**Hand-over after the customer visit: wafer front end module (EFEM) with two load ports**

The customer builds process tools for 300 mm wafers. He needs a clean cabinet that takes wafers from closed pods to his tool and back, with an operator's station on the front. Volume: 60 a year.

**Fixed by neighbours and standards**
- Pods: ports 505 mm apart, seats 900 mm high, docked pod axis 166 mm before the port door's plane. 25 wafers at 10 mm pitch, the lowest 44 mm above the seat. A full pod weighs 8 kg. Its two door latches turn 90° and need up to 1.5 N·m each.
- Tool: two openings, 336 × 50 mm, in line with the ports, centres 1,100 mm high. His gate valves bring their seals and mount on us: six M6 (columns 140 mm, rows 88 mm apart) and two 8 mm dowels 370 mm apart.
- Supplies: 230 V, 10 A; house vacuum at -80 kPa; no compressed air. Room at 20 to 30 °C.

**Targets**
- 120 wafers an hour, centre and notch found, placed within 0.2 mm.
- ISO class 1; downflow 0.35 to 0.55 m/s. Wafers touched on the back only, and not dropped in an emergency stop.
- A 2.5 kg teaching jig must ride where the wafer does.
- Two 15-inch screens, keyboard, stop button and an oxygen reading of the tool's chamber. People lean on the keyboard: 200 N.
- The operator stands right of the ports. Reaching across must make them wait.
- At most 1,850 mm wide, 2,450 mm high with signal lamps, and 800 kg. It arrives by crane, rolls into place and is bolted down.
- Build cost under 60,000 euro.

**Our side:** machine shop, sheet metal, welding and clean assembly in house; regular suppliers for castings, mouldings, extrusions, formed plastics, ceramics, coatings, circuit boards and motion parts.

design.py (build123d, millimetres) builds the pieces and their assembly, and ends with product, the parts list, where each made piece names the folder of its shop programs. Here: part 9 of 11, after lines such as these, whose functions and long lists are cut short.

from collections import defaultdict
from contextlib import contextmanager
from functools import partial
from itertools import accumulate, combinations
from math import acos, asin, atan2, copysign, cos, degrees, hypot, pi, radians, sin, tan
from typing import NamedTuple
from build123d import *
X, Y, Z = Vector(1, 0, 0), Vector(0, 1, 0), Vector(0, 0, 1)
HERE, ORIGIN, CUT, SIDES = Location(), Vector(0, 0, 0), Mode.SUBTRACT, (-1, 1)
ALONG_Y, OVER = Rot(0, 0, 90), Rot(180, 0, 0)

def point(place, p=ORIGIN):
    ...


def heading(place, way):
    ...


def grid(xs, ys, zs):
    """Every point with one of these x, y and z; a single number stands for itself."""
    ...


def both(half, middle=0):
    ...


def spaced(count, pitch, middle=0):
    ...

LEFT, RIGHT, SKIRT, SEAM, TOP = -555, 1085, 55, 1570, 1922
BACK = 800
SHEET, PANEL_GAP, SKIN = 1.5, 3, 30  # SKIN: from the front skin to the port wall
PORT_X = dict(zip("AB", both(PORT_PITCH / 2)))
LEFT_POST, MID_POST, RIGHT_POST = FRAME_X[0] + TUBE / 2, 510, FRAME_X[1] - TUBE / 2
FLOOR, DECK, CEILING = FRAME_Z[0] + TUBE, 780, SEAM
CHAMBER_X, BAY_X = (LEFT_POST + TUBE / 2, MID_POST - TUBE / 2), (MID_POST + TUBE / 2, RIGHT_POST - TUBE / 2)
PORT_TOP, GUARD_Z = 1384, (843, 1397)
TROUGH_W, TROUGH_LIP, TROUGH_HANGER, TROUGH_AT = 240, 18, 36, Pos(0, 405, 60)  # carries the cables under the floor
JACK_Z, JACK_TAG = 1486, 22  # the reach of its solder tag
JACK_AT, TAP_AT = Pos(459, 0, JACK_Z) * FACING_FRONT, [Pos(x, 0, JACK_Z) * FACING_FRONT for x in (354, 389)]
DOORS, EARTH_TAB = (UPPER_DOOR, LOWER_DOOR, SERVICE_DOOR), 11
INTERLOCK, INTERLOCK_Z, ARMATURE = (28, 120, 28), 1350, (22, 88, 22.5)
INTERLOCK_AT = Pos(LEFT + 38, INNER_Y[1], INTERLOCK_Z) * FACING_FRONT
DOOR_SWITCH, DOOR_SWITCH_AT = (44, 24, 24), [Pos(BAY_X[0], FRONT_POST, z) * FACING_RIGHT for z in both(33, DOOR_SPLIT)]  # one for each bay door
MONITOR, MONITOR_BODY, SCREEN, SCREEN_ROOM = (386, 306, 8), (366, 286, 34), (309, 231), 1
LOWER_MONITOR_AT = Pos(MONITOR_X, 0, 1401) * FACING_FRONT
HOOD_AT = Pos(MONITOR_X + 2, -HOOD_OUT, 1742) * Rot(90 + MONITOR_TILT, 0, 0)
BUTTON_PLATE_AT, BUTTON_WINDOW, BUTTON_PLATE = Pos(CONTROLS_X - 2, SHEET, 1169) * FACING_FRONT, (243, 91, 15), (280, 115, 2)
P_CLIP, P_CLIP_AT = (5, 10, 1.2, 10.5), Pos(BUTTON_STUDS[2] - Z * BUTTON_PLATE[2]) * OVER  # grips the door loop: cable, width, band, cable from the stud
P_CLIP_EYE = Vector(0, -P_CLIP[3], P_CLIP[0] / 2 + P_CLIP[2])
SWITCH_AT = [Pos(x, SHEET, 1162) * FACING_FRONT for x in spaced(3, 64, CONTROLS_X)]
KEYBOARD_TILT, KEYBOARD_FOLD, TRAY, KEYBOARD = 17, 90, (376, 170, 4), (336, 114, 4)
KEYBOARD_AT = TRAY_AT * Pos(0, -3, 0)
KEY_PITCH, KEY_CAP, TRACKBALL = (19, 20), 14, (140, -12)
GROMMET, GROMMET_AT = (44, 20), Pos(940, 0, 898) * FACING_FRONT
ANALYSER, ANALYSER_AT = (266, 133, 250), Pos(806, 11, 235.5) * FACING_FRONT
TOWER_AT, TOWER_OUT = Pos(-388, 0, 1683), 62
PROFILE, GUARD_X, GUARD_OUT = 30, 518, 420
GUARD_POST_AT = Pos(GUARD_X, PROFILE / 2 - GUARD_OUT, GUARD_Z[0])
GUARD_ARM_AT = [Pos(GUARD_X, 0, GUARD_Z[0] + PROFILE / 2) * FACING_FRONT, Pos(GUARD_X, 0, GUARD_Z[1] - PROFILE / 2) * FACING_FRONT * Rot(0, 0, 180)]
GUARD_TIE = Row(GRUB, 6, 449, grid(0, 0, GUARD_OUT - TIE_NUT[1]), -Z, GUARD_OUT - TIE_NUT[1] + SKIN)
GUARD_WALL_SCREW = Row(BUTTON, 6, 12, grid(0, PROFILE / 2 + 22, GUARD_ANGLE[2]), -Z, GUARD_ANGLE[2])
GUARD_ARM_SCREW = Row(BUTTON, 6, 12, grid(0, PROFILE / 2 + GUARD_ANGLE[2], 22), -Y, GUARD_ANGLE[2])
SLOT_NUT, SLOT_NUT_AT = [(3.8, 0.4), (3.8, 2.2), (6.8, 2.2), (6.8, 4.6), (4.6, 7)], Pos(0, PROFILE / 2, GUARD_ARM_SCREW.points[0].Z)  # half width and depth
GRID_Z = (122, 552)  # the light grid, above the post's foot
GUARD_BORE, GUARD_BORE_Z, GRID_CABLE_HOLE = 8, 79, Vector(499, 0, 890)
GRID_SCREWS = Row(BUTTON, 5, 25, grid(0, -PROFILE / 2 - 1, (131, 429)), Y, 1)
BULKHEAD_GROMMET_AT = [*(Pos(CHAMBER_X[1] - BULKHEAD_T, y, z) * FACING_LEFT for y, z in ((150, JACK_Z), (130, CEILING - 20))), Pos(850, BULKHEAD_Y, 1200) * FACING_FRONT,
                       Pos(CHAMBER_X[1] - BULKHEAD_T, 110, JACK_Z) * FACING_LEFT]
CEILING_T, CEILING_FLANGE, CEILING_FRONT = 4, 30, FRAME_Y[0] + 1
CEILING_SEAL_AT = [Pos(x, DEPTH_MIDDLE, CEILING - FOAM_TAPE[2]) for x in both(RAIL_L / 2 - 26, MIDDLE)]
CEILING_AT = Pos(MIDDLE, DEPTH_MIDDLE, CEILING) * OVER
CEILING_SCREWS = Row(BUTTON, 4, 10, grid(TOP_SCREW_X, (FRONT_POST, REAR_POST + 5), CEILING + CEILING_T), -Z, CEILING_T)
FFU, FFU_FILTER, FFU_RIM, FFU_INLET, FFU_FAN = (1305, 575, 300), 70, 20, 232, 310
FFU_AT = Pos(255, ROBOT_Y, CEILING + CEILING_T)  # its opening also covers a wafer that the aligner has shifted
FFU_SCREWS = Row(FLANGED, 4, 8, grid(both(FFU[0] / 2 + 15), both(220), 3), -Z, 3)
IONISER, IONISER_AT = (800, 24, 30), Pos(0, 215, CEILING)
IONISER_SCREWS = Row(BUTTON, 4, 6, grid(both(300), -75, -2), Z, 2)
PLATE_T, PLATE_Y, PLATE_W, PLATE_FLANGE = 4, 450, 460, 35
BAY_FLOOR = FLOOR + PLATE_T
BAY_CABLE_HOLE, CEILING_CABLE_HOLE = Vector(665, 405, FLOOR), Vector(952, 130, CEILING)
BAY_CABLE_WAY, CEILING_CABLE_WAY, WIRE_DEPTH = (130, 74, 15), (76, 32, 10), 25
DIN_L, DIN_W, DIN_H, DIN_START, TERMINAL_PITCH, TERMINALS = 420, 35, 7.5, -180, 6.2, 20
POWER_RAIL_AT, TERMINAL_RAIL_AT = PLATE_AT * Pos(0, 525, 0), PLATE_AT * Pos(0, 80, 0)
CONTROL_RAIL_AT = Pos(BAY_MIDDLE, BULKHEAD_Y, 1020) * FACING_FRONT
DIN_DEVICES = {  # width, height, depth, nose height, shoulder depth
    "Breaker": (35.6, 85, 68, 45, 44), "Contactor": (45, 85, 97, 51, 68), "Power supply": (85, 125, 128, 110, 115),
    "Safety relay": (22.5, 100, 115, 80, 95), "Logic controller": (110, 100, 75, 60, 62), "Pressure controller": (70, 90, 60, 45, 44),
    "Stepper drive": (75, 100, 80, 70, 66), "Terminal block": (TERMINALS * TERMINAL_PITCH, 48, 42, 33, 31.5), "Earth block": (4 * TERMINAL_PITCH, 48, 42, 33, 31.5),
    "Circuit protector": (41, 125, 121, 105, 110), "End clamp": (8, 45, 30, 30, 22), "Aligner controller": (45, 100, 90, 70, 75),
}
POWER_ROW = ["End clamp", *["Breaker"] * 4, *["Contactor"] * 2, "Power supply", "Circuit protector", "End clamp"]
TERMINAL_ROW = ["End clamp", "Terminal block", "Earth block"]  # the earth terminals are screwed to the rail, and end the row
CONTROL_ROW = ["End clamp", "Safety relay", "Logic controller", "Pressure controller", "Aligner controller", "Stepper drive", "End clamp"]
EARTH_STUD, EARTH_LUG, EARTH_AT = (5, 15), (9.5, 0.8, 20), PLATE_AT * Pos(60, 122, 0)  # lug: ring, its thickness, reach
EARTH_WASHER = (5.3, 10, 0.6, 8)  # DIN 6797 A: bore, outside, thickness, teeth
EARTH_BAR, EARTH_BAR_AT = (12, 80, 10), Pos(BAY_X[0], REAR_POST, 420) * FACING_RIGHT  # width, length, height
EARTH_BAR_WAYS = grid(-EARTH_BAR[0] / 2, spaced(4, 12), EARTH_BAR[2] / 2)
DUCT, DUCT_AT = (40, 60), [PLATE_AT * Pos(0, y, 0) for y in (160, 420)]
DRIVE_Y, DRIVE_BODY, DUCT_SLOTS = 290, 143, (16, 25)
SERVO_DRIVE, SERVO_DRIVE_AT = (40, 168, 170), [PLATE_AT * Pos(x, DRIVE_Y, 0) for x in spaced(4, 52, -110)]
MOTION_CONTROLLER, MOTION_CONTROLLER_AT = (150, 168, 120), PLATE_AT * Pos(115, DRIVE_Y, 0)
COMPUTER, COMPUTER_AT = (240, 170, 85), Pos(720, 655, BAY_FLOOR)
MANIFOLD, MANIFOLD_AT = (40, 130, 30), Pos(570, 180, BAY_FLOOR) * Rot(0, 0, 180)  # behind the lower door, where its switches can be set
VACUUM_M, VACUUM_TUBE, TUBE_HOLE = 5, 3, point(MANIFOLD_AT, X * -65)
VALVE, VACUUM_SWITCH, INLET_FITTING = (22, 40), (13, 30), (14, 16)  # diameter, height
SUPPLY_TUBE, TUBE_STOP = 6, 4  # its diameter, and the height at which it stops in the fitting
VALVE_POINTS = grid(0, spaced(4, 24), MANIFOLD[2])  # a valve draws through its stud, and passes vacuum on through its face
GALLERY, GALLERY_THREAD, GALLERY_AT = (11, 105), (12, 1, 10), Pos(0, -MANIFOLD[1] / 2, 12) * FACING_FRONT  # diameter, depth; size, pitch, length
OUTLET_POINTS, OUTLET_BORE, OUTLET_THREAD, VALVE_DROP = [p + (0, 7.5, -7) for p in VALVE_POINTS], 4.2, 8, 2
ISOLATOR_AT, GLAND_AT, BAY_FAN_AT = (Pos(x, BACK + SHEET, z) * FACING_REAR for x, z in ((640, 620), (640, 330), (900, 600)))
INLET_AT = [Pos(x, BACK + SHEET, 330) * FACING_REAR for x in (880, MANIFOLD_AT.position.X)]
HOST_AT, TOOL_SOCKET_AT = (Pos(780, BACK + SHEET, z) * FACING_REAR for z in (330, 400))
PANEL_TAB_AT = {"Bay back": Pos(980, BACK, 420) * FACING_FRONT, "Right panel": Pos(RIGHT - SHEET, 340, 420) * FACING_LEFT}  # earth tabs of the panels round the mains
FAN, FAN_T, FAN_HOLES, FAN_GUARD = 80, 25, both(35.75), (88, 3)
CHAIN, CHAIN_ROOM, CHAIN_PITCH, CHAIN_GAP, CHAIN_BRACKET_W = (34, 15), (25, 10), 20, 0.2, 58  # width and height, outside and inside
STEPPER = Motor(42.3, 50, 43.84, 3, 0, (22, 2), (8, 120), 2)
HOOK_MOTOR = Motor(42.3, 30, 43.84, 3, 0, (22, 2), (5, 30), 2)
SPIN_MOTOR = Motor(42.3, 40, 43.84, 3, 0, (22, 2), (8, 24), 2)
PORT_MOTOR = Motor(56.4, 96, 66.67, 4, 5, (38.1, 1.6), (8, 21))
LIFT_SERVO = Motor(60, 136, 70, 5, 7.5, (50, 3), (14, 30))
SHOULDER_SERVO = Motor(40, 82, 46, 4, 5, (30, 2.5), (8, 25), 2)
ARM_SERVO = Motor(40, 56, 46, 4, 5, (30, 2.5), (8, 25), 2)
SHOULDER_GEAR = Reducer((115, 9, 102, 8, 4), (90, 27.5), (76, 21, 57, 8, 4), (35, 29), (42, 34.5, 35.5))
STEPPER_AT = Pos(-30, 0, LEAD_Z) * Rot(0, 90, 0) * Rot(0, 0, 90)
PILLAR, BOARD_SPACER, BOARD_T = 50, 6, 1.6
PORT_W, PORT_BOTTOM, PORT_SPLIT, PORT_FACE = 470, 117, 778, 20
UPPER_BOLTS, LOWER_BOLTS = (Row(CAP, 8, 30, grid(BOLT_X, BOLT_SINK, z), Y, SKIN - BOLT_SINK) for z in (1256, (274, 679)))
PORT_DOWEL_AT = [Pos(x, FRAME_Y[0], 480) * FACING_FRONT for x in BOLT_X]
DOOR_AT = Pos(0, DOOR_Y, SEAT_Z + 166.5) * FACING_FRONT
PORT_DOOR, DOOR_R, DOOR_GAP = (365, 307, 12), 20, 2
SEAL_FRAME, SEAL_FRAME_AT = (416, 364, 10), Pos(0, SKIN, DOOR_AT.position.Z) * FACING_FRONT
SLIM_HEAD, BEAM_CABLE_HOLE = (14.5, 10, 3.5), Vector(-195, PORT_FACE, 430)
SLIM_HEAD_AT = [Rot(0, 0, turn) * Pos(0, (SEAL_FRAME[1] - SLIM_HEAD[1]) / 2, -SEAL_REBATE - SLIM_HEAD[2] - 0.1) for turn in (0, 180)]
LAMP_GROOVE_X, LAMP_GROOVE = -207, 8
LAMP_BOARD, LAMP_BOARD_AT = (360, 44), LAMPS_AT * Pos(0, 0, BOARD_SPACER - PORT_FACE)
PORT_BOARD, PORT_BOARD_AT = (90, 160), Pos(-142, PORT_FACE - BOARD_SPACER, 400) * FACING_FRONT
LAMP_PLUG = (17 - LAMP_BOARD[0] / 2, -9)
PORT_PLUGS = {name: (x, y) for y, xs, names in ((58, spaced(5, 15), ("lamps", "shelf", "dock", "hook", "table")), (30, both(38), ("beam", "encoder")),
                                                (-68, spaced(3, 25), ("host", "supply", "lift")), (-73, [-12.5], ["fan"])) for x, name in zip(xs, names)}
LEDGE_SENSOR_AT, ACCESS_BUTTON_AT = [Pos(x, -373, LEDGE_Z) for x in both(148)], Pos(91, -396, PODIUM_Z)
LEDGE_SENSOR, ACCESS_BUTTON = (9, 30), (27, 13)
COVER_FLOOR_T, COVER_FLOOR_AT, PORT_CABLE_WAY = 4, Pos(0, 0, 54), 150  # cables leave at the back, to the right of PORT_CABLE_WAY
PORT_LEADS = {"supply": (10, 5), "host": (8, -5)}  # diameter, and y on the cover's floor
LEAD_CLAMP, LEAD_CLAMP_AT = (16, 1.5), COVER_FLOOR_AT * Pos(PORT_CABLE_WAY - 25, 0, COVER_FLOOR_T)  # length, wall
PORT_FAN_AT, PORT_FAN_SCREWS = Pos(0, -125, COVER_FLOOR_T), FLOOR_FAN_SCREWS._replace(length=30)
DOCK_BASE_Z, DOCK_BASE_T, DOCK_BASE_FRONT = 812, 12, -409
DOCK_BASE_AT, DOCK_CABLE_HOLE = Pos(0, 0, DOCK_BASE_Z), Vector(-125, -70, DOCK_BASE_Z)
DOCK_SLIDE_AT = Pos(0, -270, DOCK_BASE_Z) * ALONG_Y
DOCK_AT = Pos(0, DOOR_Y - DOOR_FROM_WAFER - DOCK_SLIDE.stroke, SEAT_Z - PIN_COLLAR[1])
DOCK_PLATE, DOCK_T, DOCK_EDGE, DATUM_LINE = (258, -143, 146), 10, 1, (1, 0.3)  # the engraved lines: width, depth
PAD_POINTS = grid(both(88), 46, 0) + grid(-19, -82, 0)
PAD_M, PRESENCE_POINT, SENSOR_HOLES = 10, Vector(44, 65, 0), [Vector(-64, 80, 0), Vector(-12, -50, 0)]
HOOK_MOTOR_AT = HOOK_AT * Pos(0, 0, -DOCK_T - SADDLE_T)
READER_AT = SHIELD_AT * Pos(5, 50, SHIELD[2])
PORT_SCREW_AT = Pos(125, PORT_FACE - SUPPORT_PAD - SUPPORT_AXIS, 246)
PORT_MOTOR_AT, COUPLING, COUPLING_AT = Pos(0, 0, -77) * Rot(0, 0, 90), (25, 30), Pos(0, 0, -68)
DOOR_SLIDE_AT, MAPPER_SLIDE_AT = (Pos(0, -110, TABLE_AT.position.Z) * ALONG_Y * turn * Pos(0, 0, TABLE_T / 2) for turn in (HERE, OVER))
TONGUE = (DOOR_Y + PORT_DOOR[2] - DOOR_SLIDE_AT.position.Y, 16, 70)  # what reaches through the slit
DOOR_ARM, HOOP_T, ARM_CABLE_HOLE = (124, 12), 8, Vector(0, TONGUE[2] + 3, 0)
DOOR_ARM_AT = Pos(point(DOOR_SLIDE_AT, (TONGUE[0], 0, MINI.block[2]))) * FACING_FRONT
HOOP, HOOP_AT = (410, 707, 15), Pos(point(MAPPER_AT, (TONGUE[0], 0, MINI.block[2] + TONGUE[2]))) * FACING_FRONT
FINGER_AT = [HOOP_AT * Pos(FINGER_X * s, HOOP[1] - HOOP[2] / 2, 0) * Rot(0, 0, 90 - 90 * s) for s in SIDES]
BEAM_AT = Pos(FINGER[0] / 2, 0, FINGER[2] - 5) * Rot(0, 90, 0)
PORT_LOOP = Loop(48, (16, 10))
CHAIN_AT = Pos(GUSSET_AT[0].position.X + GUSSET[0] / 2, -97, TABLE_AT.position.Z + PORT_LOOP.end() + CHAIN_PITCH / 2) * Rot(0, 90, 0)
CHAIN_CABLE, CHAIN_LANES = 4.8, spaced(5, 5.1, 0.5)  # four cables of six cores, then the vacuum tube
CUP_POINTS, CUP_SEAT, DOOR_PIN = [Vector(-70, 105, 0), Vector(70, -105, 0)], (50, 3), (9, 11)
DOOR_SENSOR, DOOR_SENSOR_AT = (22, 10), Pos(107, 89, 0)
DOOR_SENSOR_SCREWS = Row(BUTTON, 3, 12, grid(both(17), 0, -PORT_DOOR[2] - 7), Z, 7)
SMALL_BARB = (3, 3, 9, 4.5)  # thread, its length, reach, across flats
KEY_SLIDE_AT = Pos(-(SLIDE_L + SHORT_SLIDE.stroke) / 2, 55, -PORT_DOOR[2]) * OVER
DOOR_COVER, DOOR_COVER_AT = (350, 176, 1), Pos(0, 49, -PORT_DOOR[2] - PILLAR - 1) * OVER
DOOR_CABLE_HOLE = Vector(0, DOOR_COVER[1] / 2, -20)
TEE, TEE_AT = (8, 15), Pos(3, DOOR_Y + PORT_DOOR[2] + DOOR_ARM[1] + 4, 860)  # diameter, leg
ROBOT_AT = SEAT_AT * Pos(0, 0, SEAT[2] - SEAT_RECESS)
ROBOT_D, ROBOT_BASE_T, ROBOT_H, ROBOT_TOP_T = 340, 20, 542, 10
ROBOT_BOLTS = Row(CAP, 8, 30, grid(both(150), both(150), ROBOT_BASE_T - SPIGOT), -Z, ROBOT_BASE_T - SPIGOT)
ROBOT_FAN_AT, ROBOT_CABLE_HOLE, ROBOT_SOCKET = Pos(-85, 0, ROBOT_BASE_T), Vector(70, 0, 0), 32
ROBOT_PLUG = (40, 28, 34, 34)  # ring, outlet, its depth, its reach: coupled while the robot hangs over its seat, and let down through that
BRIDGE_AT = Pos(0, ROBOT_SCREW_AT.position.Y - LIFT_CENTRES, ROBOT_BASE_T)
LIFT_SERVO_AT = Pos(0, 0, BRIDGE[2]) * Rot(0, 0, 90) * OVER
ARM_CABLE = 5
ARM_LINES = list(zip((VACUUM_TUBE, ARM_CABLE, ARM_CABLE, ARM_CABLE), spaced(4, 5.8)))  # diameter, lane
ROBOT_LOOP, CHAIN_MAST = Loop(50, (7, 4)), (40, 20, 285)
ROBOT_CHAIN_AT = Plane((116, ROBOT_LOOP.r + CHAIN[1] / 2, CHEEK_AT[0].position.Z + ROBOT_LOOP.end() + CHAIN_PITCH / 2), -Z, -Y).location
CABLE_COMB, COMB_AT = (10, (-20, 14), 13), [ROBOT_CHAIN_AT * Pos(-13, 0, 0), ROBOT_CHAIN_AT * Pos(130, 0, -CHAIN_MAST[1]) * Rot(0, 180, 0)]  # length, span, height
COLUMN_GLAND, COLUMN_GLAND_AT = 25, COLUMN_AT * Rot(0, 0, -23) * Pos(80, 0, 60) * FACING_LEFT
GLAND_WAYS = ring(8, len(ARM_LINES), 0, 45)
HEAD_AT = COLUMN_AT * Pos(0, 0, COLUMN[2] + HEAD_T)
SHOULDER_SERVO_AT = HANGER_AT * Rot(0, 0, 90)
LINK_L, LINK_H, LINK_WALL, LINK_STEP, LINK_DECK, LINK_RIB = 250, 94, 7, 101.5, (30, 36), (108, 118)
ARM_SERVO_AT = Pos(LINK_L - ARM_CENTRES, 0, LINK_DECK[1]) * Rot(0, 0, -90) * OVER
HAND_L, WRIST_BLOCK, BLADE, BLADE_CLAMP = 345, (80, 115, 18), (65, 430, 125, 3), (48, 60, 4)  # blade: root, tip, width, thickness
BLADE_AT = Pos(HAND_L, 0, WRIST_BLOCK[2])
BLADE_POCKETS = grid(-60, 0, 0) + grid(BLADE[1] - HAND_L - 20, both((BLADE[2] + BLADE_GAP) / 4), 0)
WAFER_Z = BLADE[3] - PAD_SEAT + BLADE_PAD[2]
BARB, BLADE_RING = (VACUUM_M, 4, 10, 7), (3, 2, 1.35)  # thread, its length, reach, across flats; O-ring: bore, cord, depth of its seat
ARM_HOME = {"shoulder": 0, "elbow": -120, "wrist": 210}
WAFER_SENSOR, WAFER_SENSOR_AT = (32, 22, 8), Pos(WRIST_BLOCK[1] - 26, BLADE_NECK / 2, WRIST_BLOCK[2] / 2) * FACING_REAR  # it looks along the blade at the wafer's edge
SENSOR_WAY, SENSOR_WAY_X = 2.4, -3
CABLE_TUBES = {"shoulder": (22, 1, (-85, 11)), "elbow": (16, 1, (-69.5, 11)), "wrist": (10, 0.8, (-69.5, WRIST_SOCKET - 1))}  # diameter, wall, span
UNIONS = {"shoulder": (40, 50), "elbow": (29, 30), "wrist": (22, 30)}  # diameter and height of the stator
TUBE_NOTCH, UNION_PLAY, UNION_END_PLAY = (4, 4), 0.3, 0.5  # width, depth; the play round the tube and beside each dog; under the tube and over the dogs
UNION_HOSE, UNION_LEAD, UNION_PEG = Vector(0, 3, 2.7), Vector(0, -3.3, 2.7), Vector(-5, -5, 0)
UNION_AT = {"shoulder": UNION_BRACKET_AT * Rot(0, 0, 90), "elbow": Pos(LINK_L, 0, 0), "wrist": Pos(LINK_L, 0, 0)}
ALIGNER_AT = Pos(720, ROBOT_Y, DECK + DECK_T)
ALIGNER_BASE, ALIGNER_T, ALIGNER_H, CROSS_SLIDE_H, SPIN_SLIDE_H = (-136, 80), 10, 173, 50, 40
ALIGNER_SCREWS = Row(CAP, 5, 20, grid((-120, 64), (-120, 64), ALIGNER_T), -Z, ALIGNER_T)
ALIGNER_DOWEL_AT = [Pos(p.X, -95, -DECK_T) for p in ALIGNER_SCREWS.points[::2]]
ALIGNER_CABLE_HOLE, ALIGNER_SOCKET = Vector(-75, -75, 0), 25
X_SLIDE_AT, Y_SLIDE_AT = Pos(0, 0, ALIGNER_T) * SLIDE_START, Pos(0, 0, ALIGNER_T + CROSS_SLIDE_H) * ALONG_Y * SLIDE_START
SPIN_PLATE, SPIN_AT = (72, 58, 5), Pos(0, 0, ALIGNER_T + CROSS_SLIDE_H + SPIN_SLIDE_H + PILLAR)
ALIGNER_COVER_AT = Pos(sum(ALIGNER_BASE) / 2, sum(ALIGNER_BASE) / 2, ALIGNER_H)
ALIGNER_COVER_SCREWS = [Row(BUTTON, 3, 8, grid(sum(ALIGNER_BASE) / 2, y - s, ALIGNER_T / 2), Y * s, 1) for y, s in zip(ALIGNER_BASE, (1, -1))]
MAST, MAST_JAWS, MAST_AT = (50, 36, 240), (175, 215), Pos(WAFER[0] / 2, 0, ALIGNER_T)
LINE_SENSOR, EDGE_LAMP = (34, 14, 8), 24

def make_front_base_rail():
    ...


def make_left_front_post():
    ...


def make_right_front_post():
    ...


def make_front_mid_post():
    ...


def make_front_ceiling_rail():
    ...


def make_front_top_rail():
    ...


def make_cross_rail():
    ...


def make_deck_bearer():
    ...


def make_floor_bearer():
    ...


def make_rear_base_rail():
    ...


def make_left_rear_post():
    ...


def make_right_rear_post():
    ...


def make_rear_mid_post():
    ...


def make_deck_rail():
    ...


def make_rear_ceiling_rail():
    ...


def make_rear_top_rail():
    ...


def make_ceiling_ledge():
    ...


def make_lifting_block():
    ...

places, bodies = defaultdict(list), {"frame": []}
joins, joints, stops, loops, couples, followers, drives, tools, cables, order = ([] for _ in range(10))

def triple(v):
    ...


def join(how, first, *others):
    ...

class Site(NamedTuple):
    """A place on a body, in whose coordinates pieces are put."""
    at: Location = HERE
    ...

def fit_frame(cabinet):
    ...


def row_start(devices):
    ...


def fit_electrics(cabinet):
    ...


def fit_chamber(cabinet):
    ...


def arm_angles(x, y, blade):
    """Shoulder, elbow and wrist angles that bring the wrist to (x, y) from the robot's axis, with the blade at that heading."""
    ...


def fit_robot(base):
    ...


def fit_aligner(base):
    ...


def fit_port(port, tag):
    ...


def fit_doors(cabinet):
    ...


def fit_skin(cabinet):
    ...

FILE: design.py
def fit_guard(cabinet):
    post = cabinet.on(GUARD_POST_AT)
    tie_ends = [at * Pos(GUARD_TIE.points[0]) for at in GUARD_ARM_AT]
    cabinet.put_all("Guard angle", GUARD_ARM_AT, -Y)
    cabinet.screw(*(GUARD_WALL_SCREW.moved(at) for at in GUARD_ARM_AT))
    cabinet.put_all("Tie rod", tie_ends, -Y)
    for k, at in enumerate(GUARD_ARM_AT, 1):
        with cabinet.group(f"guard arm {k}", -Y, GUARD_OUT + 10):
            cabinet.put("Guard arm", at)
            cabinet.put("Slot nut", at * SLOT_NUT_AT, Y)
    cabinet.screw(*(GUARD_ARM_SCREW.moved(at) for at in GUARD_ARM_AT))
    upright = post.put("Guard post", way=-Y)
    cabinet.put_all("Tie nut", tie_ends, -Y)
    post.put("Light grid", way=-Y)
    post.screw(GRID_SCREWS)
    join("press", upright, post.put("Guard cap", OVER, -Z), post.put("Guard cap", Pos(0, 0, GUARD_Z[1] - GUARD_Z[0])))


def fit_machine():
    cabinet = Site()
    fit_frame(cabinet)
    fit_electrics(cabinet)
    fit_chamber(cabinet)
    aligner = cabinet.on(ALIGNER_AT)
    join("press", "Deck-1", *aligner.put_all("Locating pin", ALIGNER_DOWEL_AT))
    with aligner.group("aligner"):
        fit_aligner(aligner)
    aligner.screw(ALIGNER_SCREWS)
    aligner.put("Aligner cover", ALIGNER_COVER_AT, Z, 220)
    aligner.screw(*ALIGNER_COVER_SCREWS)
    with cabinet.group("robot", path=[[0, 0, 60], [0, -20, 0], [0, 0, TOP]]):
        hand = fit_robot(cabinet.on(ROBOT_AT))
    cabinet.on(ROBOT_AT).screw(*(ROBOT_BOLTS._replace(points=[p]) for p in ROBOT_BOLTS.points), travel=250)
    wafer = hand.put("Wafer", BLADE_AT * Pos(0, 0, WAFER_Z))
    for k in range(len(BLADE_POCKETS)):
        join("rests", f"Blade pad-{k + 1}", wafer)  # vacuum holds it as well
    for k, at in enumerate(CEILING_SEAL_AT, 1):
        join("glue", f"Ceiling ledge-{k}", cabinet.put("Ceiling seal", at))
    cabinet.put("Ceiling", CEILING_AT, path=[[0, 0, 5], [0, BACK, 0]])
    cabinet.screw(CEILING_SCREWS, travel=CEILING_FLANGE + 20)
    cabinet.put("Ceiling grommet", Pos(CEILING_CABLE_HOLE))
    cabinet.on(IONISER_AT).put("Ioniser", way=-Z)
    cabinet.on(IONISER_AT).screw(IONISER_SCREWS)
    join("glue", "Ceiling-1", cabinet.put("Filter gasket", FFU_AT))
    cabinet.on(FFU_AT).unit("Filter case", "Filter fan", travel=400)
    cabinet.on(FFU_AT).screw(FFU_SCREWS)
    for tag, x in PORT_X.items():
        port = cabinet.on(Pos(x, 0, 0))
        join("press", "Port wall-1", *port.put_all("Locating pin", PORT_DOWEL_AT, -Y))
        with port.group(f"load port {tag}", -Y, 200):
            fit_port(port, tag)
        port.screw(UPPER_BOLTS, LOWER_BOLTS)
    fit_doors(cabinet)
    fit_skin(cabinet)
    fit_guard(cabinet)
    wire_cabinet()
    wire_robot()
    wire_aligner()
    for k, tag in enumerate(PORT_X):
        wire_port(k, tag)


LAID, MOVING = 3.5, 10  # bend radii in diameters
OVER_LIP = TROUGH_AT.position.Z + TROUGH_LIP + 10


def to(spot=(), **changes):
    """A move of a cable to its next corner: a point, or the x, y, z, body and bend that change."""
    return dict(zip("xyz", spot)) | changes


def onto(end):
    return to(x=end.X, y=end.Y), to(z=end.Z)


def cable(d, start, *moves, at=HERE, body="frame", bend=LAID, finish="black rubber"):
    corners = list(accumulate(moves, dict.__or__, initial=to(start, body=body, bend=bend)))
    spots = [point(at, (c["x"], c["y"], c["z"])) for c in corners]
    ways = [(b - a).normalized() for a, b in zip(spots, spots[1:])]
    through = [(body, spots[0], ways[0])]
    for corner, spot, before, after in zip(corners[1:], spots[1:], ways, ways[1:]):
        lead = corner["bend"] * d * tan(radians(before.get_angle(after)) / 2)
        through += [(corner["body"], spot - before * lead, before), (corner["body"], spot + after * lead, after)]
    through.append((corners[-1]["body"], spots[-1], ways[-1]))
    stations = {tuple(triple(spot)): [owner, triple(spot), triple(way)] for owner, spot, way in through}
    cables.append({"d": d, "finish": finish, "through": list(stations.values())})


def two_cores(*way, at, body):
    for shift in both(0.45):
        cable(1.2, *way, at=at * Pos(shift, shift, shift), body=body)


def hose(start, *moves, d=VACUUM_TUBE, **more):
    cable(d, start, *moves, bend=MOVING, finish="blue plastic", **more)


def in_trough(d, lane, x_in, x_out):
    """Moves over the trough's lip at x_in and along its floor to x_out, lane from its middle."""
    middle = TROUGH_AT.position
    return to((x_in, middle.Y + lane, OVER_LIP)), to(x=x_in + copysign(90, x_out - x_in), z=middle.Z + SHEET + d / 2), to(x=x_out)


def round_loop(d, lane, loop, at):
    """Moves round the bend of a drag chain."""
    return [to(point(at, (loop.bend() + loop.r, lane, leg)), bend=loop.r / d) for leg in loop.legs()]


def device_end(name, side, number=0):
    """Where a cable meets the top (side 1) or the bottom (side -1) of a device on a rail."""
    rail_at, row = next(pair for pair in ((POWER_RAIL_AT, POWER_ROW), (TERMINAL_RAIL_AT, TERMINAL_ROW), (CONTROL_RAIL_AT, CONTROL_ROW)) if name in pair[1])
    before, (w, h, *_) = sum(DIN_DEVICES[other][0] for other in row[:row.index(name) + number]), DIN_DEVICES[name]
    return point(rail_at, (row_start(row) + before + w / 2, side * h / 2, WIRE_DEPTH))


def terminal(side, number):
    return device_end("Terminal block", side) + X * (spaced(TERMINALS, TERMINAL_PITCH)[0] + number * TERMINAL_PITCH)


def to_terminal(d, lane, x_in, number, origin=0):
    """Moves along the trough and up through the bay's floor, with x counted from origin."""
    end = terminal(-1, number) - X * origin
    return *in_trough(d, lane, x_in, end.X), to(y=end.Y, z=FLOOR - 10), to(z=end.Z)


def vacuum_outlet(k):
    return point(MANIFOLD_AT, OUTLET_POINTS[k] - X * (MANIFOLD[0] / 2 + BARB[2]))

def wire_cabinet():
    shaft, left_gap, right_gap, under_deck = CEILING_CABLE_HOLE, BAY_X[0] + 10, BAY_X[1] - 9, DECK - 12
    breaker, plc, duct = [device_end("Breaker", 1, k) for k in range(4)], device_end("Logic controller", 1), DUCT_AT[1].position
    drive_top, supply_side = SERVO_DRIVE_AT[0].position.Z + DRIVE_BODY / 2, device_end("Circuit protector", 0) + X * DIN_DEVICES["Circuit protector"][0] / 2

    def duct_slot(x):
        return min(spaced(*DUCT_SLOTS, duct.X), key=lambda slot: abs(slot - x))

    def to_computer(z, x):
        return to(z=z), to(y=COMPUTER_AT.position.Y - 60), to(x=COMPUTER_AT.position.X + x), to(z=BAY_FLOOR + COMPUTER[2])

    # Mains
    cable(12, point(GLAND_AT, Z * 28), *onto(point(ISOLATOR_AT, (0, -31, -58))))
    cable(9, point(ISOLATOR_AT, (31, 0, -60)), to(x=left_gap), to(y=breaker[0].Y), to(z=under_deck), *onto(breaker[0]))
    for k in range(1, 4):
        cable(4, device_end("Breaker", -1, k - 1) + X * 3, to(z=duct.Z + 40), *onto(device_end("Breaker", -1, k) - X * 3))
    cable(5, breaker[1] + Y * 15, to(z=under_deck - 15), *onto(device_end("Contactor", 1) + Y * 15))
    cable(5, breaker[2] + Y * 8, to(z=under_deck + 6), *onto(device_end("Power supply", 1) + Y * 8))
    cable(7, point(ANALYSER_AT, (100, 40, -ANALYSER[2])), to(y=300), to(z=under_deck - 11), *onto(breaker[2]))
    cable(8, point(FFU_AT, (FFU[0] / 2, -150, 220)), to(x=shaft.X), to(y=shaft.Y), to(z=under_deck), *onto(breaker[3]))
    contactor, supply = device_end("Contactor", -1, 1), device_end("Circuit protector", -1)
    for d, pole in ((5, ORIGIN), (4, third_pole := X * 15)):
        end = device_end("Contactor", 1, 1) + pole
        cable(d, device_end("Contactor", -1) + pole, to(z=duct.Z + 40), to(y=330), to(x=end.X, z=end.Z + 22), *onto(end))
    for at, y in zip(SERVO_DRIVE_AT, spaced(4, 9, PLATE_Y - 35)):
        cable(3.5, (duct_slot(contactor.X), y, contactor.Z), to(z=duct.Z), to(x=duct_slot(at.position.X)), to(z=drive_top))
    # Earth, one conductor to a terminal: from the gland to the bar on the frame, from there to the earth terminals, and on to the plate's stud, the bay's panels and the wrist strap jack.
    # Each door has a strap to a tab of its own on the frame, with locking receptacles; the tabs are capped for coating
    bond, lug, bar = partial(cable, 3.5, finish="green and yellow plastic"), point(EARTH_AT, (EARTH_LUG[2], 0, EARTH_WASHER[2] + 3.2)), device_end("Earth block", 1)
    supply_way, onward_way = (point(EARTH_BAR_AT, p) for p in EARTH_BAR_WAYS[1::-1])
    ways = [bar + X * x for x in spaced(4, TERMINAL_PITCH)]
    bond(point(GLAND_AT, (4, 0, -10)), to(y=supply_way.Y - 25), to(x=supply_way.X, z=supply_way.Z), to(supply_way))
    bond(onward_way, to(y=725), to(z=lug.Z), to(x=right_gap - 2), to(y=bar.Y), to(z=BAY_FLOOR + 30), *onto(device_end("Earth block", -1) + X * TERMINAL_PITCH / 2))
    bond(lug, to(x=lug.X + 14), to(y=bar.Y - 4), *onto(ways[3] - Y * 4))
    for leaf, name in zip(DOORS, ("upper door", "lower door", "service door")):
        on_door, on_frame = (point(at, Z * (EARTH_TAB - 2)) for at in leaf.earth_tabs())
        outward = heading(leaf.at, Z)
        bond(on_door, to(on_door + outward * outward.dot(on_frame - on_door) - Z * 90), to(on_frame - Z * 90, body="frame"), to(on_frame), body=name)
    bond(point(JACK_AT, Z * -JACK_TAG), to(y=BULKHEAD_GROMMET_AT[3].position.Y), to(x=right_gap - 16), to(z=DECK - 60), to(y=bar.Y - 60), to(z=bar.Z + 28), to(x=ways[2].X), *onto(ways[2]))
    on_back, on_side = (point(at, Z * (EARTH_TAB - 2)) for at in PANEL_TAB_AT.values())
    bond(on_back, to(y=BACK - 70), to(x=right_gap - 2), to(y=bar.Y - 50), to(z=bar.Z + 20), *onto(ways[0]))
    bond(on_side, to(x=right_gap - 22), to(z=bar.Z + 24), *onto(ways[1]))
    # 24 V
    valves = [p + Z * VALVE[1] for p in VALVE_POINTS]
    cable(4, device_end("Power supply", 1) - Y * 40, to(z=under_deck), *onto(device_end("Circuit protector", 1) - Y * 40))
    cable(5, (duct_slot(supply.X), supply.Y, supply.Z), to(z=drive_top))
    for k in range(len(PORT_X)):
        for n, source in enumerate((contactor + third_pole, supply)):  # a port's motors, then its logic
            cable(3.5, (duct_slot(source.X), source.Y + 6 - 16 * n - 8 * k, source.Z), to(z=duct.Z + 6 * n), to(x=duct_slot(duct.X + 10)), to(z=298 - 4 * n - 8 * k), *onto(terminal(1, 4 * k + n)))
    cable(4, device_end("Circuit protector", 1) - Y * 20, to(z=under_deck), *onto(device_end("Contactor", 1) + third_pole - Y * 20))
    cable(4, contactor + third_pole - Y * 40, to(z=duct.Z + 40), to(y=310), to(z=DECK - 55), *onto(device_end("Stepper drive", -1) + X * 25))
    cable(5, supply_side - Y * 60, to(x=985), to(y=plc.Y - 30), to(z=900), *onto(device_end("Logic controller", -1)))
    for d, drop, end in ((3, -40, point(BAY_FAN_AT, (0, FAN / 2, -14))), (5, -20, point(COMPUTER_AT, (0, 0, COMPUTER[2])))):
        cable(d, supply_side - Y * 30 - Z * drop, to(x=right_gap), to(y=end.Y), *onto(end))
    cable(5, device_end("Logic controller", -1) - X * 35, to(z=DECK - 70), *onto(point(MANIFOLD_AT, valves[-1] + Y * 6)))
    for a, b in zip(valves, valves[1:]):
        cable(2.5, a + (5, 3, 0), to(z=a.Z + 14), *onto(b + (-5, -3, 0)), at=MANIFOLD_AT)
    for valve, outlet in zip(valves, OUTLET_POINTS):
        tail = outlet + X * (MANIFOLD[0] / 2 + VACUUM_SWITCH[1])
        cable(2.5, valve + (VALVE[0] / 2, 0, -10), to(x=tail.X + 12), to(y=tail.Y, z=tail.Z), to(tail), at=MANIFOLD_AT)
    cable(6, point(TOWER_AT, (0, -TOWER_OUT, -40)), to(y=shaft.Y), to(x=shaft.X - 20), to(z=plc.Z + 50), *onto(plc))
    cable(8, point(HOOD_AT, Z * -MONITOR_BODY[2]), to(y=shaft.Y - 30), to(x=shaft.X + 20), to(y=shaft.Y, z=CEILING + 60), to(z=DECK), to(x=right_gap, z=DECK - 90), *to_computer(420, 32))
    cable(5, point(INTERLOCK_AT, (0, -INTERLOCK[1] / 2, 6)), to(z=300), to((-400, 660, 200)), to(z=OVER_LIP), *to_terminal(5, 10, -400, 8))
    cable(4, (GRID_CABLE_HOLE.X, GUARD_POST_AT.position.Y, GUARD_Z[0] + GRID_Z[0]), to(z=GRID_CABLE_HOLE.Z), to(y=plc.Y - 25),
          *onto(device_end("Logic controller", -1) - Y * 25), finish="grey rubber")
    ioniser, way_out = point(IONISER_AT, (IONISER[0] / 2, 0, -20)), BULKHEAD_GROMMET_AT[1].position
    cable(4, ioniser, to(x=way_out.X - 40), to(y=way_out.Y), to(x=plc.X - 40), to(z=plc.Z + 120), to(y=plc.Y, z=plc.Z + 60), to(z=plc.Z))
    cable(3.5, (duct_slot(supply.X + 20), supply.Y, supply.Z), to(z=duct.Z), to(x=duct_slot(MOTION_CONTROLLER_AT.position.X + 50)), to(z=drive_top))
    # Safety circuit, and the links between the controllers
    relay, coil, motion = device_end("Safety relay", -1), device_end("Contactor", 1) - Y * 35, point(MOTION_CONTROLLER_AT, (0, -DRIVE_BODY / 2, 85))
    for at, end in zip(DOOR_SWITCH_AT, (relay - Y * 25, relay - Y * 35)):
        cable(4, point(at, (DOOR_SWITCH[0] / 2, 0, 12)), to(y=end.Y), *onto(end))
    cable(5, terminal(1, 8), to(z=290), to(x=left_gap + 20, y=395), to(z=700), *onto(relay - Y * 45))
    cable(4, point(TOOL_SOCKET_AT, Z * -16), to(y=720), to(x=left_gap), to(y=360), to(z=680), *onto(relay - Y * 55))
    cable(4, relay - Y * 15, to(z=under_deck - 22), *onto(coil))
    cable(4, relay + (6, -8, 0), to(z=under_deck - 7), *onto(coil + X * DIN_DEVICES["Contactor"][0]))
    torque_off = [point(at, Z * SERVO_DRIVE[2]) for at in SERVO_DRIVE_AT]
    cable(4, relay + Y * 10, to(z=600), to(torque_off[0] + (-5, -50, 0)), to(y=torque_off[0].Y))
    for k in range(len(PORT_X)):
        cable(4, terminal(1, 4 * k + 2), to(z=284), to(y=340 + 6 * k), to(x=right_gap - 5 * k), *to_computer(284, -64 - 32 * k)[1:])
        cable(4, terminal(1, 4 * k + 3), to(z=284), to(x=left_gap + 20, y=380 - 8 * k), to(z=660 - 10 * k), *onto(device_end("Logic controller", -1) + (10 * k - 25, 10, 0)))
    cable(4, device_end("Aligner controller", -1) + X * 12, to(z=DECK - 110), to(x=right_gap), *to_computer(445, -16))
    fan = point(FFU_AT, (FFU[0] / 2, -120, 200))
    cable(4, fan, to(x=shaft.X - 10), to(y=shaft.Y + 8), to(z=plc.Z + 80), *onto(device_end("Pressure controller", 1) + X * 20))
    row = [device_end(name, 1) for name in CONTROL_ROW[1:-1]]
    for a, b in zip(row, row[1:]):
        cable(2.5, a + (3, -15, 0), to(z=plc.Z + 20), *onto(b + (-3, -15, 0)))
    fronts = [point(at, (0, 42, SERVO_DRIVE[2])) for at in SERVO_DRIVE_AT] + [point(MOTION_CONTROLLER_AT, (-40, 42, MOTION_CONTROLLER[2]))]
    for a, b in (*zip(fronts, fronts[1:]), *zip(torque_off, torque_off[1:])):
        cable(4, a + X * 5, to(y=a.Y - 22), to(x=b.X - 5), to(y=b.Y))
    cable(5, motion, to(z=345), to(x=right_gap), *to_computer(345, -32)[1:])
    cable(5, device_end("Logic controller", -1) + X * 35, to(z=DECK - 45), to(x=right_gap - 25), to(z=325), *onto(motion + X * 40))
    cable(5, point(HOST_AT, Z * -16), to(y=COMPUTER_AT.position.Y + 50), *onto(point(COMPUTER_AT, (0, 50, COMPUTER[2]))))
    # The upper door's loops hang beside its hinges
    door = "upper door"
    cable(6, point(LOWER_MONITOR_AT, (170, -MONITOR_BODY[1] / 2, -20)), to(z=1000), to((right_gap, 110, 640), body="frame"), *to_computer(395, 64), body=door, bend=MOVING)
    cable(4, point(KEYBOARD_AT, (TRACKBALL[0], KEYBOARD[1] / 2 + 11, -8)), to(y=-12, z=GROMMET_AT.position.Z, body=door), to(y=60),
          to((right_gap, 95, 620), body="frame"), *to_computer(370, 96), body="keyboard")
    for a, b in zip(SWITCH_AT, SWITCH_AT[1:]):
        cable(5, point(a, (15, 0, -30)), to(point(b, (-15, 0, -30))), body=door)
    contacts, grip = point(SWITCH_AT[2], (15, 0, -30)), point(BUTTON_PLATE_AT * P_CLIP_AT, P_CLIP_EYE)
    cable(P_CLIP[0], contacts, to(contacts + X * 10), to(grip - X * 15), to(x=1015, bend=MOVING), to(y=100, z=860, body="frame"), *onto(device_end("Safety relay", -1)), body=door)
    # Room and chamber pressure to their controller, vacuum to the manifold, sample gas to the analyser
    gauge = device_end("Pressure controller", 1) - X * 15
    inlet, sample = point(MANIFOLD_AT * GALLERY_AT, Z * TUBE_STOP), point(ANALYSER_AT, (110, -30, -ANALYSER[2]))
    hose(point(TAP_AT[1], Z * -14), to(y=BULKHEAD_GROMMET_AT[0].position.Y), *onto(gauge), d=4)
    hose(point(BULKHEAD_GROMMET_AT[2], Z * -5), to(y=gauge.Y - 25), *onto(gauge + (0, -25, 0)), d=4)
    hose(point(INLET_AT[1], Z * -20), to(y=700), to(x=MID_POST + 10, y=600), to(y=PLATE_Y), to(inlet + Y * 70), to(inlet), d=SUPPLY_TUBE)
    hose(point(INLET_AT[0], Z * -20), to(y=540), to(x=RIGHT - 40), to(y=330, z=sample.Z), to(x=sample.X), to(sample), d=SUPPLY_TUBE)


def wire_port(k, tag):
    at = Pos(PORT_X[tag], 0, 0)
    lead, pair, local = partial(cable, at=at), partial(two_cores, at=at), partial(point, at.inverse())
    dock, lift, door, mapper = (f"{name} {tag}" for name in ("dock", "lift", "door", "mapper"))
    side, way_up, floor, bottom = STEPPER.square / 2, DOCK_CABLE_HOLE, DOCK_BASE_Z + 14, LEAD_CLAMP_AT.position.Z + LEAD_CLAMP[1]

    def on_board(plug, d):
        return point(PORT_BOARD_AT, (*PORT_PLUGS[plug], BOARD_T + d / 2))

    def motor_middle(slide_at):
        return point(slide_at * STEPPER_AT, Z * -STEPPER.length / 2)

    def in_chain(d, across):
        """Up to the drag chain's fixed end, round its bend, and out at the table."""
        top = point(CHAIN_AT, (-32, across, PORT_LOOP.legs()[0]))
        return to(z=520), to(top + (0, 75, -120)), to(z=top.Z), to(top), *round_loop(d, across, PORT_LOOP, CHAIN_AT)

    for n, (plug, (d, y)) in enumerate(PORT_LEADS.items()):
        lead(d, on_board(plug, d), to(z=200), to(y=y, z=bottom + d / 2), to(x=PORT_CABLE_WAY + 13 * n), to(x=226, y=45, z=OVER_LIP - 22 * n),
             *to_terminal(d, -15 - 15 * (2 * k + n), 226 - 14 * n, 4 * k + 2 * n + 0.5, PORT_X[tag]))
    fan = point(COVER_FLOOR_AT * PORT_FAN_AT, (-FAN / 2, 0, FAN_T / 2))
    lead(3, on_board("fan", 3), to(z=250), to(y=-60, z=fan.Z), to(y=fan.Y), to(fan))
    plug = point(PORT_SCREW_AT * PORT_MOTOR_AT, PORT_MOTOR.plug())
    lead(6, on_board("lift", 6), to(z=200), to(y=plug.Y, z=150), to(z=plug.Z), to(plug))
    lead(4, on_board("encoder", 4), to(y=-10), to(z=190), to(y=plug.Y + 5, z=150), to(z=plug.Z + 3), to(x=plug.X))
    lamps = point(LAMP_BOARD_AT, (*LAMP_PLUG, -2))
    lead(4, on_board("lamps", 4), to(z=500), to((-182, lamps.Y, 540)), to(z=PORT_SPLIT + 7), to((LAMP_GROOVE_X, lamps.Y + 1, PORT_SPLIT + 62)), to(z=lamps.Z), to(lamps))
    for s, head in zip((1, -1), SLIM_HEAD_AT):
        tail, hole = point(SEAL_FRAME_AT * head, (0, SLIM_HEAD[1] / 2, SLIM_HEAD[2] / 2)), BEAM_CABLE_HOLE - Vector(1.4, 0, 1.4) * s
        lead(2.5, tail, to(z=tail.Z + 10 * s), to(x=hole.X, y=SKIN + SEAL_FRAME[2] + 1.5), to(z=hole.Z), to(y=on_board("beam", 2.5).Y), to(x=on_board("beam", 2.5).X))
    # Under the shelf
    stepper, hook = motor_middle(DOCK_SLIDE_AT), point(HOOK_MOTOR_AT, Z * -HOOK_MOTOR.length / 3)
    left, right = (point(place, Z * -11) for place in LEDGE_SENSOR_AT)
    inward = X * LEDGE_SENSOR[0] / 2
    lead(4, on_board("shelf", 4), to(z=560), to(way_up + (-9, 0, -60)), to(z=floor), to(y=-300), to(left + Y * 40), to(left + Y * LEDGE_SENSOR[1] / 2))
    lead(5, on_board("dock", 5), to(z=560), to(way_up - Z * 60), to(z=floor), to(y=stepper.Y), to(x=-side))
    lead(4, on_board("hook", 4), to(z=560), to(way_up + (13, 8, -60)), to(z=hook.Z), to(x=-60, y=hook.Y, body=dock, bend=MOVING), to(x=-side))
    lead(3, left + inward, to(right - inward))
    lead(3, right - inward - Y * 7, *onto(point(ACCESS_BUTTON_AT, Z * -16)))
    lead(3, point(READER_AT, (25, -5, 3.5)), to(x=82), to(z=right.Z), to(x=(right - inward).X))
    for p in (point(DOCK_AT, p - Z * (DOCK_T + 1)) for p in PAD_POINTS[:2]):
        pair(p, to(x=copysign(44, p.X)), to(z=hook.Z), to(x=copysign(side, p.X)), body=dock)
    pair(point(DOCK_AT, PRESENCE_POINT - Z * DOCK_T), to(z=hook.Z), to(x=side), body=dock)
    pair(point(DOCK_AT, PAD_POINTS[2] - Z * DOCK_T), to(z=hook.Z + 6), to(x=-66), to(y=hook.Y - 45), to(x=-12, z=hook.Z), to(y=hook.Y - side), body=dock)
    # On the lift: through the drag chain to the table, and from there through the slit
    lower, upper, keys = motor_middle(MAPPER_SLIDE_AT), motor_middle(DOOR_SLIDE_AT), motor_middle(DOOR_AT * KEY_SLIDE_AT)
    slit, way_in = point(DOOR_ARM_AT, ARM_CABLE_HOLE).Z, point(DOOR_AT * DOOR_COVER_AT, DOOR_CABLE_HOLE)
    tails = ([to(z=upper.Z), to(y=upper.Y - 7), to(x=-side)], [to(z=upper.Z + 10), to(y=upper.Y + 7), to(x=-side)],
             *([to(z=upper.Z + 20 + 8 * n), to(y=lower.Y - 8 * n), to(z=lower.Z), to(x=-side)] for n in (1, 2)))
    for lane, x, (first, *rest) in zip(CHAIN_LANES, spaced(len(tails), 5, -2), tails):
        lead(CHAIN_CABLE, on_board("table", CHAIN_CABLE) + X * x, *in_chain(CHAIN_CABLE, lane), first | to(body=lift, bend=LAID), *rest)
    lead(CHAIN_CABLE, point(DOOR_SLIDE_AT * STEPPER_AT, STEPPER.plug()) - X * 3, to(z=795), to(y=-70, z=slit, body=door), to(y=way_in.Y, bend=LAID),
         to(z=way_in.Z + 20), *onto(Vector(keys.X, way_in.Y, keys.Z - side)), body=lift, bend=MOVING)
    lead(3, point(DOOR_AT * DOOR_SENSOR_AT, Z * DOOR_SENSOR_SCREWS.points[0].Z), to(y=keys.Y), *onto(keys + Z * side), body=door)
    foot = HOOP_AT.position + (0, -1.5, 5)
    for s, finger in zip(SIDES, FINGER_AT):
        head = point(finger * BEAM_AT, Z * 4)
        pair(head, to(x=head.X + 6 * s), to(y=foot.Y), to(x=s * (HOOP[0] - HOOP[2]) / 2), to(z=foot.Z + 50), to(x=s * (TONGUE[1] / 2 + 1.5)), to(z=foot.Z), to(y=-40),
             to(y=lower.Y, z=foot.Z - 40, body=lift, bend=MOVING), to(z=lower.Z - side), body=mapper)
    high, low = (point(DOOR_AT, p - Z * (PORT_DOOR[2] + SMALL_BARB[2])) for p in CUP_POINTS)
    tee, branch = TEE_AT.position, partial(hose, at=at, body=door)
    hose(local(vacuum_outlet(1 - k)), to(x=local(TUBE_HOLE).X), to(z=OVER_LIP), *in_trough(VACUUM_TUBE, -103 - 6 * k, local(TUBE_HOLE).X, 270), to(x=180, z=OVER_LIP), to(y=SKIN),
         to(y=-60, z=bottom + VACUUM_TUBE), to(x=-94), to(y=PORT_FACE - 4, z=150), *in_chain(VACUUM_TUBE, CHAIN_LANES[-1]), to(z=790, body=lift, bend=MOVING),
         to((tee.X, -45, slit), body=door), to(y=way_in.Y), to(z=slit + 50), to(tee - Z * 40), to(tee - Z * TEE[1]), at=at)
    branch(tee + Z * TEE[1], to(z=tee.Z + 30), to(y=way_in.Y, z=tee.Z + 70), to(z=way_in.Z + 33), to(x=75, y=high.Y + 31), to(z=high.Z), to(x=high.X), to(high))
    branch(tee + X * TEE[1], to(x=low.X), to(low + Y * 40), to(low))


def wire_robot():
    lead, lift = partial(cable, at=ROBOT_AT), "robot lift"
    inside, outlet = ROBOT_CABLE_HOLE + Z * (ROBOT_BASE_T + 5), point(ROBOT_AT, ROBOT_CABLE_HOLE + (ROBOT_PLUG[3], 0, -ROBOT_PLUG[2]))
    shoulder, elbow, wrist = ARM_HOME.values()
    upper_at = HEAD_AT * Pos(0, 0, SHOULDER_GEAR.output[1]) * Rot(0, 0, shoulder)
    fore_at = upper_at * Pos(LINK_L, 0, LINK_STEP) * Rot(0, 0, elbow)
    upper, fore, hand = (partial(point, at) for at in (upper_at, fore_at, fore_at * Pos(LINK_L, 0, LINK_STEP) * Rot(0, 0, wrist)))
    arm_plug = point(ARM_SERVO_AT, ARM_SERVO.plug())
    rotor_floor = {name: span[0] - UNION_END_PLAY for name, (*_, span) in CABLE_TUBES.items()}

    def into_column(k):
        """From the socket over the mast, through the drag chain and the gland, and up the column."""
        (d, lane), laid = ARM_LINES[k], MOVING if k == 0 else LAID
        front, back = (point(at, (0, lane, CHAIN[1] / 2)) for at in COMB_AT)
        out, gland = point(ROBOT_CHAIN_AT, (ROBOT_LOOP.end(), lane, ROBOT_LOOP.legs()[1])), partial(point, COLUMN_GLAND_AT * Pos(GLAND_WAYS[k]))
        wider = [to(z=200), to(y=front.Y + 2 * laid * d, z=270)] * (k == 0)
        return (inside + (13, 2 * lane / 3, 0), to(z=63 - 6 * k), to(y=back.Y), to(x=back.X, z=125 - 9 * k), *wider, to(z=ROBOT_BASE_T + CHAIN_MAST[2] + laid * d), to(y=front.Y),
                *round_loop(d, lane, ROBOT_LOOP, ROBOT_CHAIN_AT), to(out + Z * (gland().Z - out.Z), body=lift, bend=laid), to(gland(Z * 5)), to(gland(Z * 60)), to(z=350))

    def to_stator(name, place, port, length):
        end = point(place * UNION_AT[name], port - X * (UNIONS[name][0] / 2 - 1))
        return to(end - heading(place * UNION_AT[name], X) * length), to(end)

    def from_rotor(name, place, port, height):
        return point(place, (0, port.Y, rotor_floor[name])), to(point(place, (0, port.Y, height)))

    for k, (servo, pin) in enumerate(zip(SERVO_DRIVE_AT, grid(0, both(4, -2), both(4)))):
        end, x = point(servo, (0, -DRIVE_BODY / 2, 85)), BAY_CABLE_HOLE.X + 15 + 11 * k
        cable(7, outlet + pin, to(x=outlet.X + 25), *in_trough(7, 24 + 9 * k, 190, x), to(y=BAY_CABLE_HOLE.Y - 22, z=FLOOR - 10),
              to(z=200), to(end - Z * 70), to(end))
    hose(vacuum_outlet(2), to(x=TUBE_HOLE.X), to(z=OVER_LIP), *in_trough(VACUUM_TUBE, -97, TUBE_HOLE.X, 330), to(outlet + (70, 10, 0)), to(x=outlet.X))
    lead(3, inside + (-8, -10, 0), to(z=60), to(x=-25), to(x=ROBOT_FAN_AT.position.X + FAN / 2, z=42))
    plug = point(BRIDGE_AT * LIFT_SERVO_AT, LIFT_SERVO.plug())
    lead(7, inside + (6, -12, 0), to(z=55), to(y=plug.Y), to(z=plug.Z), to(plug))
    plug = point(HEAD_AT * SHOULDER_SERVO_AT, SHOULDER_SERVO.plug())
    hose(*into_column(0), to(x=-UNION_HOSE.Y, y=-55, z=450), *to_stator("shoulder", HEAD_AT, UNION_HOSE, 36), at=ROBOT_AT)
    for k, port in enumerate((UNION_LEAD, UNION_LEAD - Y * ARM_CABLE), 1):
        lead(ARM_CABLE, *into_column(k), to(x=-port.Y, y=-55, z=450), *to_stator("shoulder", HEAD_AT, port, 36))
    lead(ARM_CABLE, *into_column(3), to((0, 0, 450)), to(z=plug.Z), to(plug))
    lead(ARM_CABLE, upper((5, 0, rotor_floor["shoulder"])), to(upper((5, 0, arm_plug.Z))), to(upper(arm_plug)), body="shoulder")
    lead(ARM_CABLE, *from_rotor("shoulder", upper_at, UNION_LEAD, 75), *to_stator("elbow", upper_at, UNION_LEAD, 95), body="shoulder")
    lead(ARM_CABLE, *from_rotor("elbow", fore_at, UNION_LEAD, arm_plug.Z), to(fore(arm_plug)), body="elbow")
    for root, tip, place in (("shoulder", "elbow", upper_at), ("elbow", "wrist", fore_at)):
        hose(*from_rotor(root, place, UNION_HOSE, 75), *to_stator(tip, place, UNION_HOSE, 100), at=ROBOT_AT, body=root)
    tail = point(WAFER_SENSOR_AT, (WAFER_SENSOR[0] / 2, 14, WAFER_SENSOR[2] / 2))
    lead(2, hand(tail), to(hand(tail - X * 20)), to(hand((SENSOR_WAY_X, 0, WRIST_BLOCK[2] + 8))), to(hand((SENSOR_WAY_X, 0, rotor_floor["wrist"]))), body="wrist")
    lead(2, fore(arm_plug - Y * 4), to(fore((90, -4, arm_plug.Z))), to(fore((90, -4, 32))), *to_stator("wrist", fore_at, UNION_LEAD, 102), body="elbow")

def wire_aligner():
    lead, side, inside, outside = partial(cable, at=ALIGNER_AT), STEPPER.square / 2, ALIGNER_CABLE_HOLE + Z * (ALIGNER_T + 5), point(ALIGNER_AT, ALIGNER_CABLE_HOLE)
    first, second = (point(at * STEPPER_AT, Z * -STEPPER.length / 2) for at in (X_SLIDE_AT, Y_SLIDE_AT))
    spin = point(SPIN_AT, Z * -SPIN_MOTOR.length)
    cable(7, outside, to(z=DECK - 30), *onto(device_end("Stepper drive", -1)))
    cable(5, outside + X * 7, to(z=DECK - 20), *onto(device_end("Aligner controller", -1)))
    hose(vacuum_outlet(3), to(x=TUBE_HOLE.X), to(z=290), to(x=BAY_X[0] + 25), to(z=DECK - 30), *onto(outside - X * 8))
    lead(4, inside - X * 8, to(z=first.Z), to(x=first.X, y=-45), to(y=-side))
    lead(4, inside - Y * 8, to(z=second.Z), to(x=-30, y=second.Y, body="aligner x"), to(x=-side), bend=MOVING)
    lead(4, inside + Y * 8, to(z=spin.Z + 25), to(x=-55, y=0, body="aligner y"), to(x=-side), bend=MOVING)
    hose(inside + X * 8, to(z=spin.Z - VACUUM_TUBE / 2), to(x=-50, y=0, body="aligner y"), to(x=0), at=ALIGNER_AT)
    low = ALIGNER_T + 3
    lead(3, point(MAST_AT, (0, LINE_SENSOR[1] / 2, MAST_JAWS[0] - LINE_SENSOR[2] / 2)), to(y=28), to(z=low), to(x=100, y=10), to(x=63), to(y=inside.Y + 3), to(x=inside.X + 15))
    lead(3, point(MAST_AT, (0, -15, MAST[2] + 8)), to(y=-28), to(z=low), to(x=100, y=-10), to(x=68), to(y=inside.Y - 3), to(x=inside.X + 15))


def copies(piece, shape):
    return [place * shape for place in places[piece]]


def reach(x, y, blade):
    """Joint values that bring the wrist to (x, y) from the robot's axis."""
    return {name: round(angle - ARM_HOME[name], 1) for name, angle in zip(ARM_HOME, arm_angles(x, y, blade))}


def at_both_ports(**values):
    return {f"{name} {tag}": value for name, value in values.items() for tag in PORT_X}


if __name__ == "__main__":
    fit_machine()
    assembly = Compound(children=[
        *copies("Front base rail", make_front_base_rail()),  # Front base rail
        *copies("Left front post", make_left_front_post()),  # Left front post
        *copies("Right front post", make_right_front_post()),  # Right front post
        *copies("Front mid post", make_front_mid_post()),  # Front mid post
        *copies("Front ceiling rail", make_front_ceiling_rail()),  # Front ceiling rail
        *copies("Front top rail", make_front_top_rail()),  # Front top rail
        *copies("Cross rail", make_cross_rail()),  # Cross rail
        *copies("Deck bearer", make_deck_bearer()),  # Deck bearer
        *copies("Floor bearer", make_floor_bearer()),  # Floor bearer
        *copies("Rear base rail", make_rear_base_rail()),  # Rear base rail
        *copies("Left rear post", make_left_rear_post()),  # Left rear post
        *copies("Right rear post", make_right_rear_post()),  # Right rear post
        *copies("Rear mid post", make_rear_mid_post()),  # Rear mid post
        *copies("Deck rail", make_deck_rail()),  # Deck rail
        *copies("Rear ceiling rail", make_rear_ceiling_rail()),  # Rear ceiling rail
        *copies("Rear top rail", make_rear_top_rail()),  # Rear top rail
        *copies("Ceiling ledge", make_ceiling_ledge()),  # Ceiling ledge
        *copies("Lifting block", make_lifting_block()),  # Lifting block
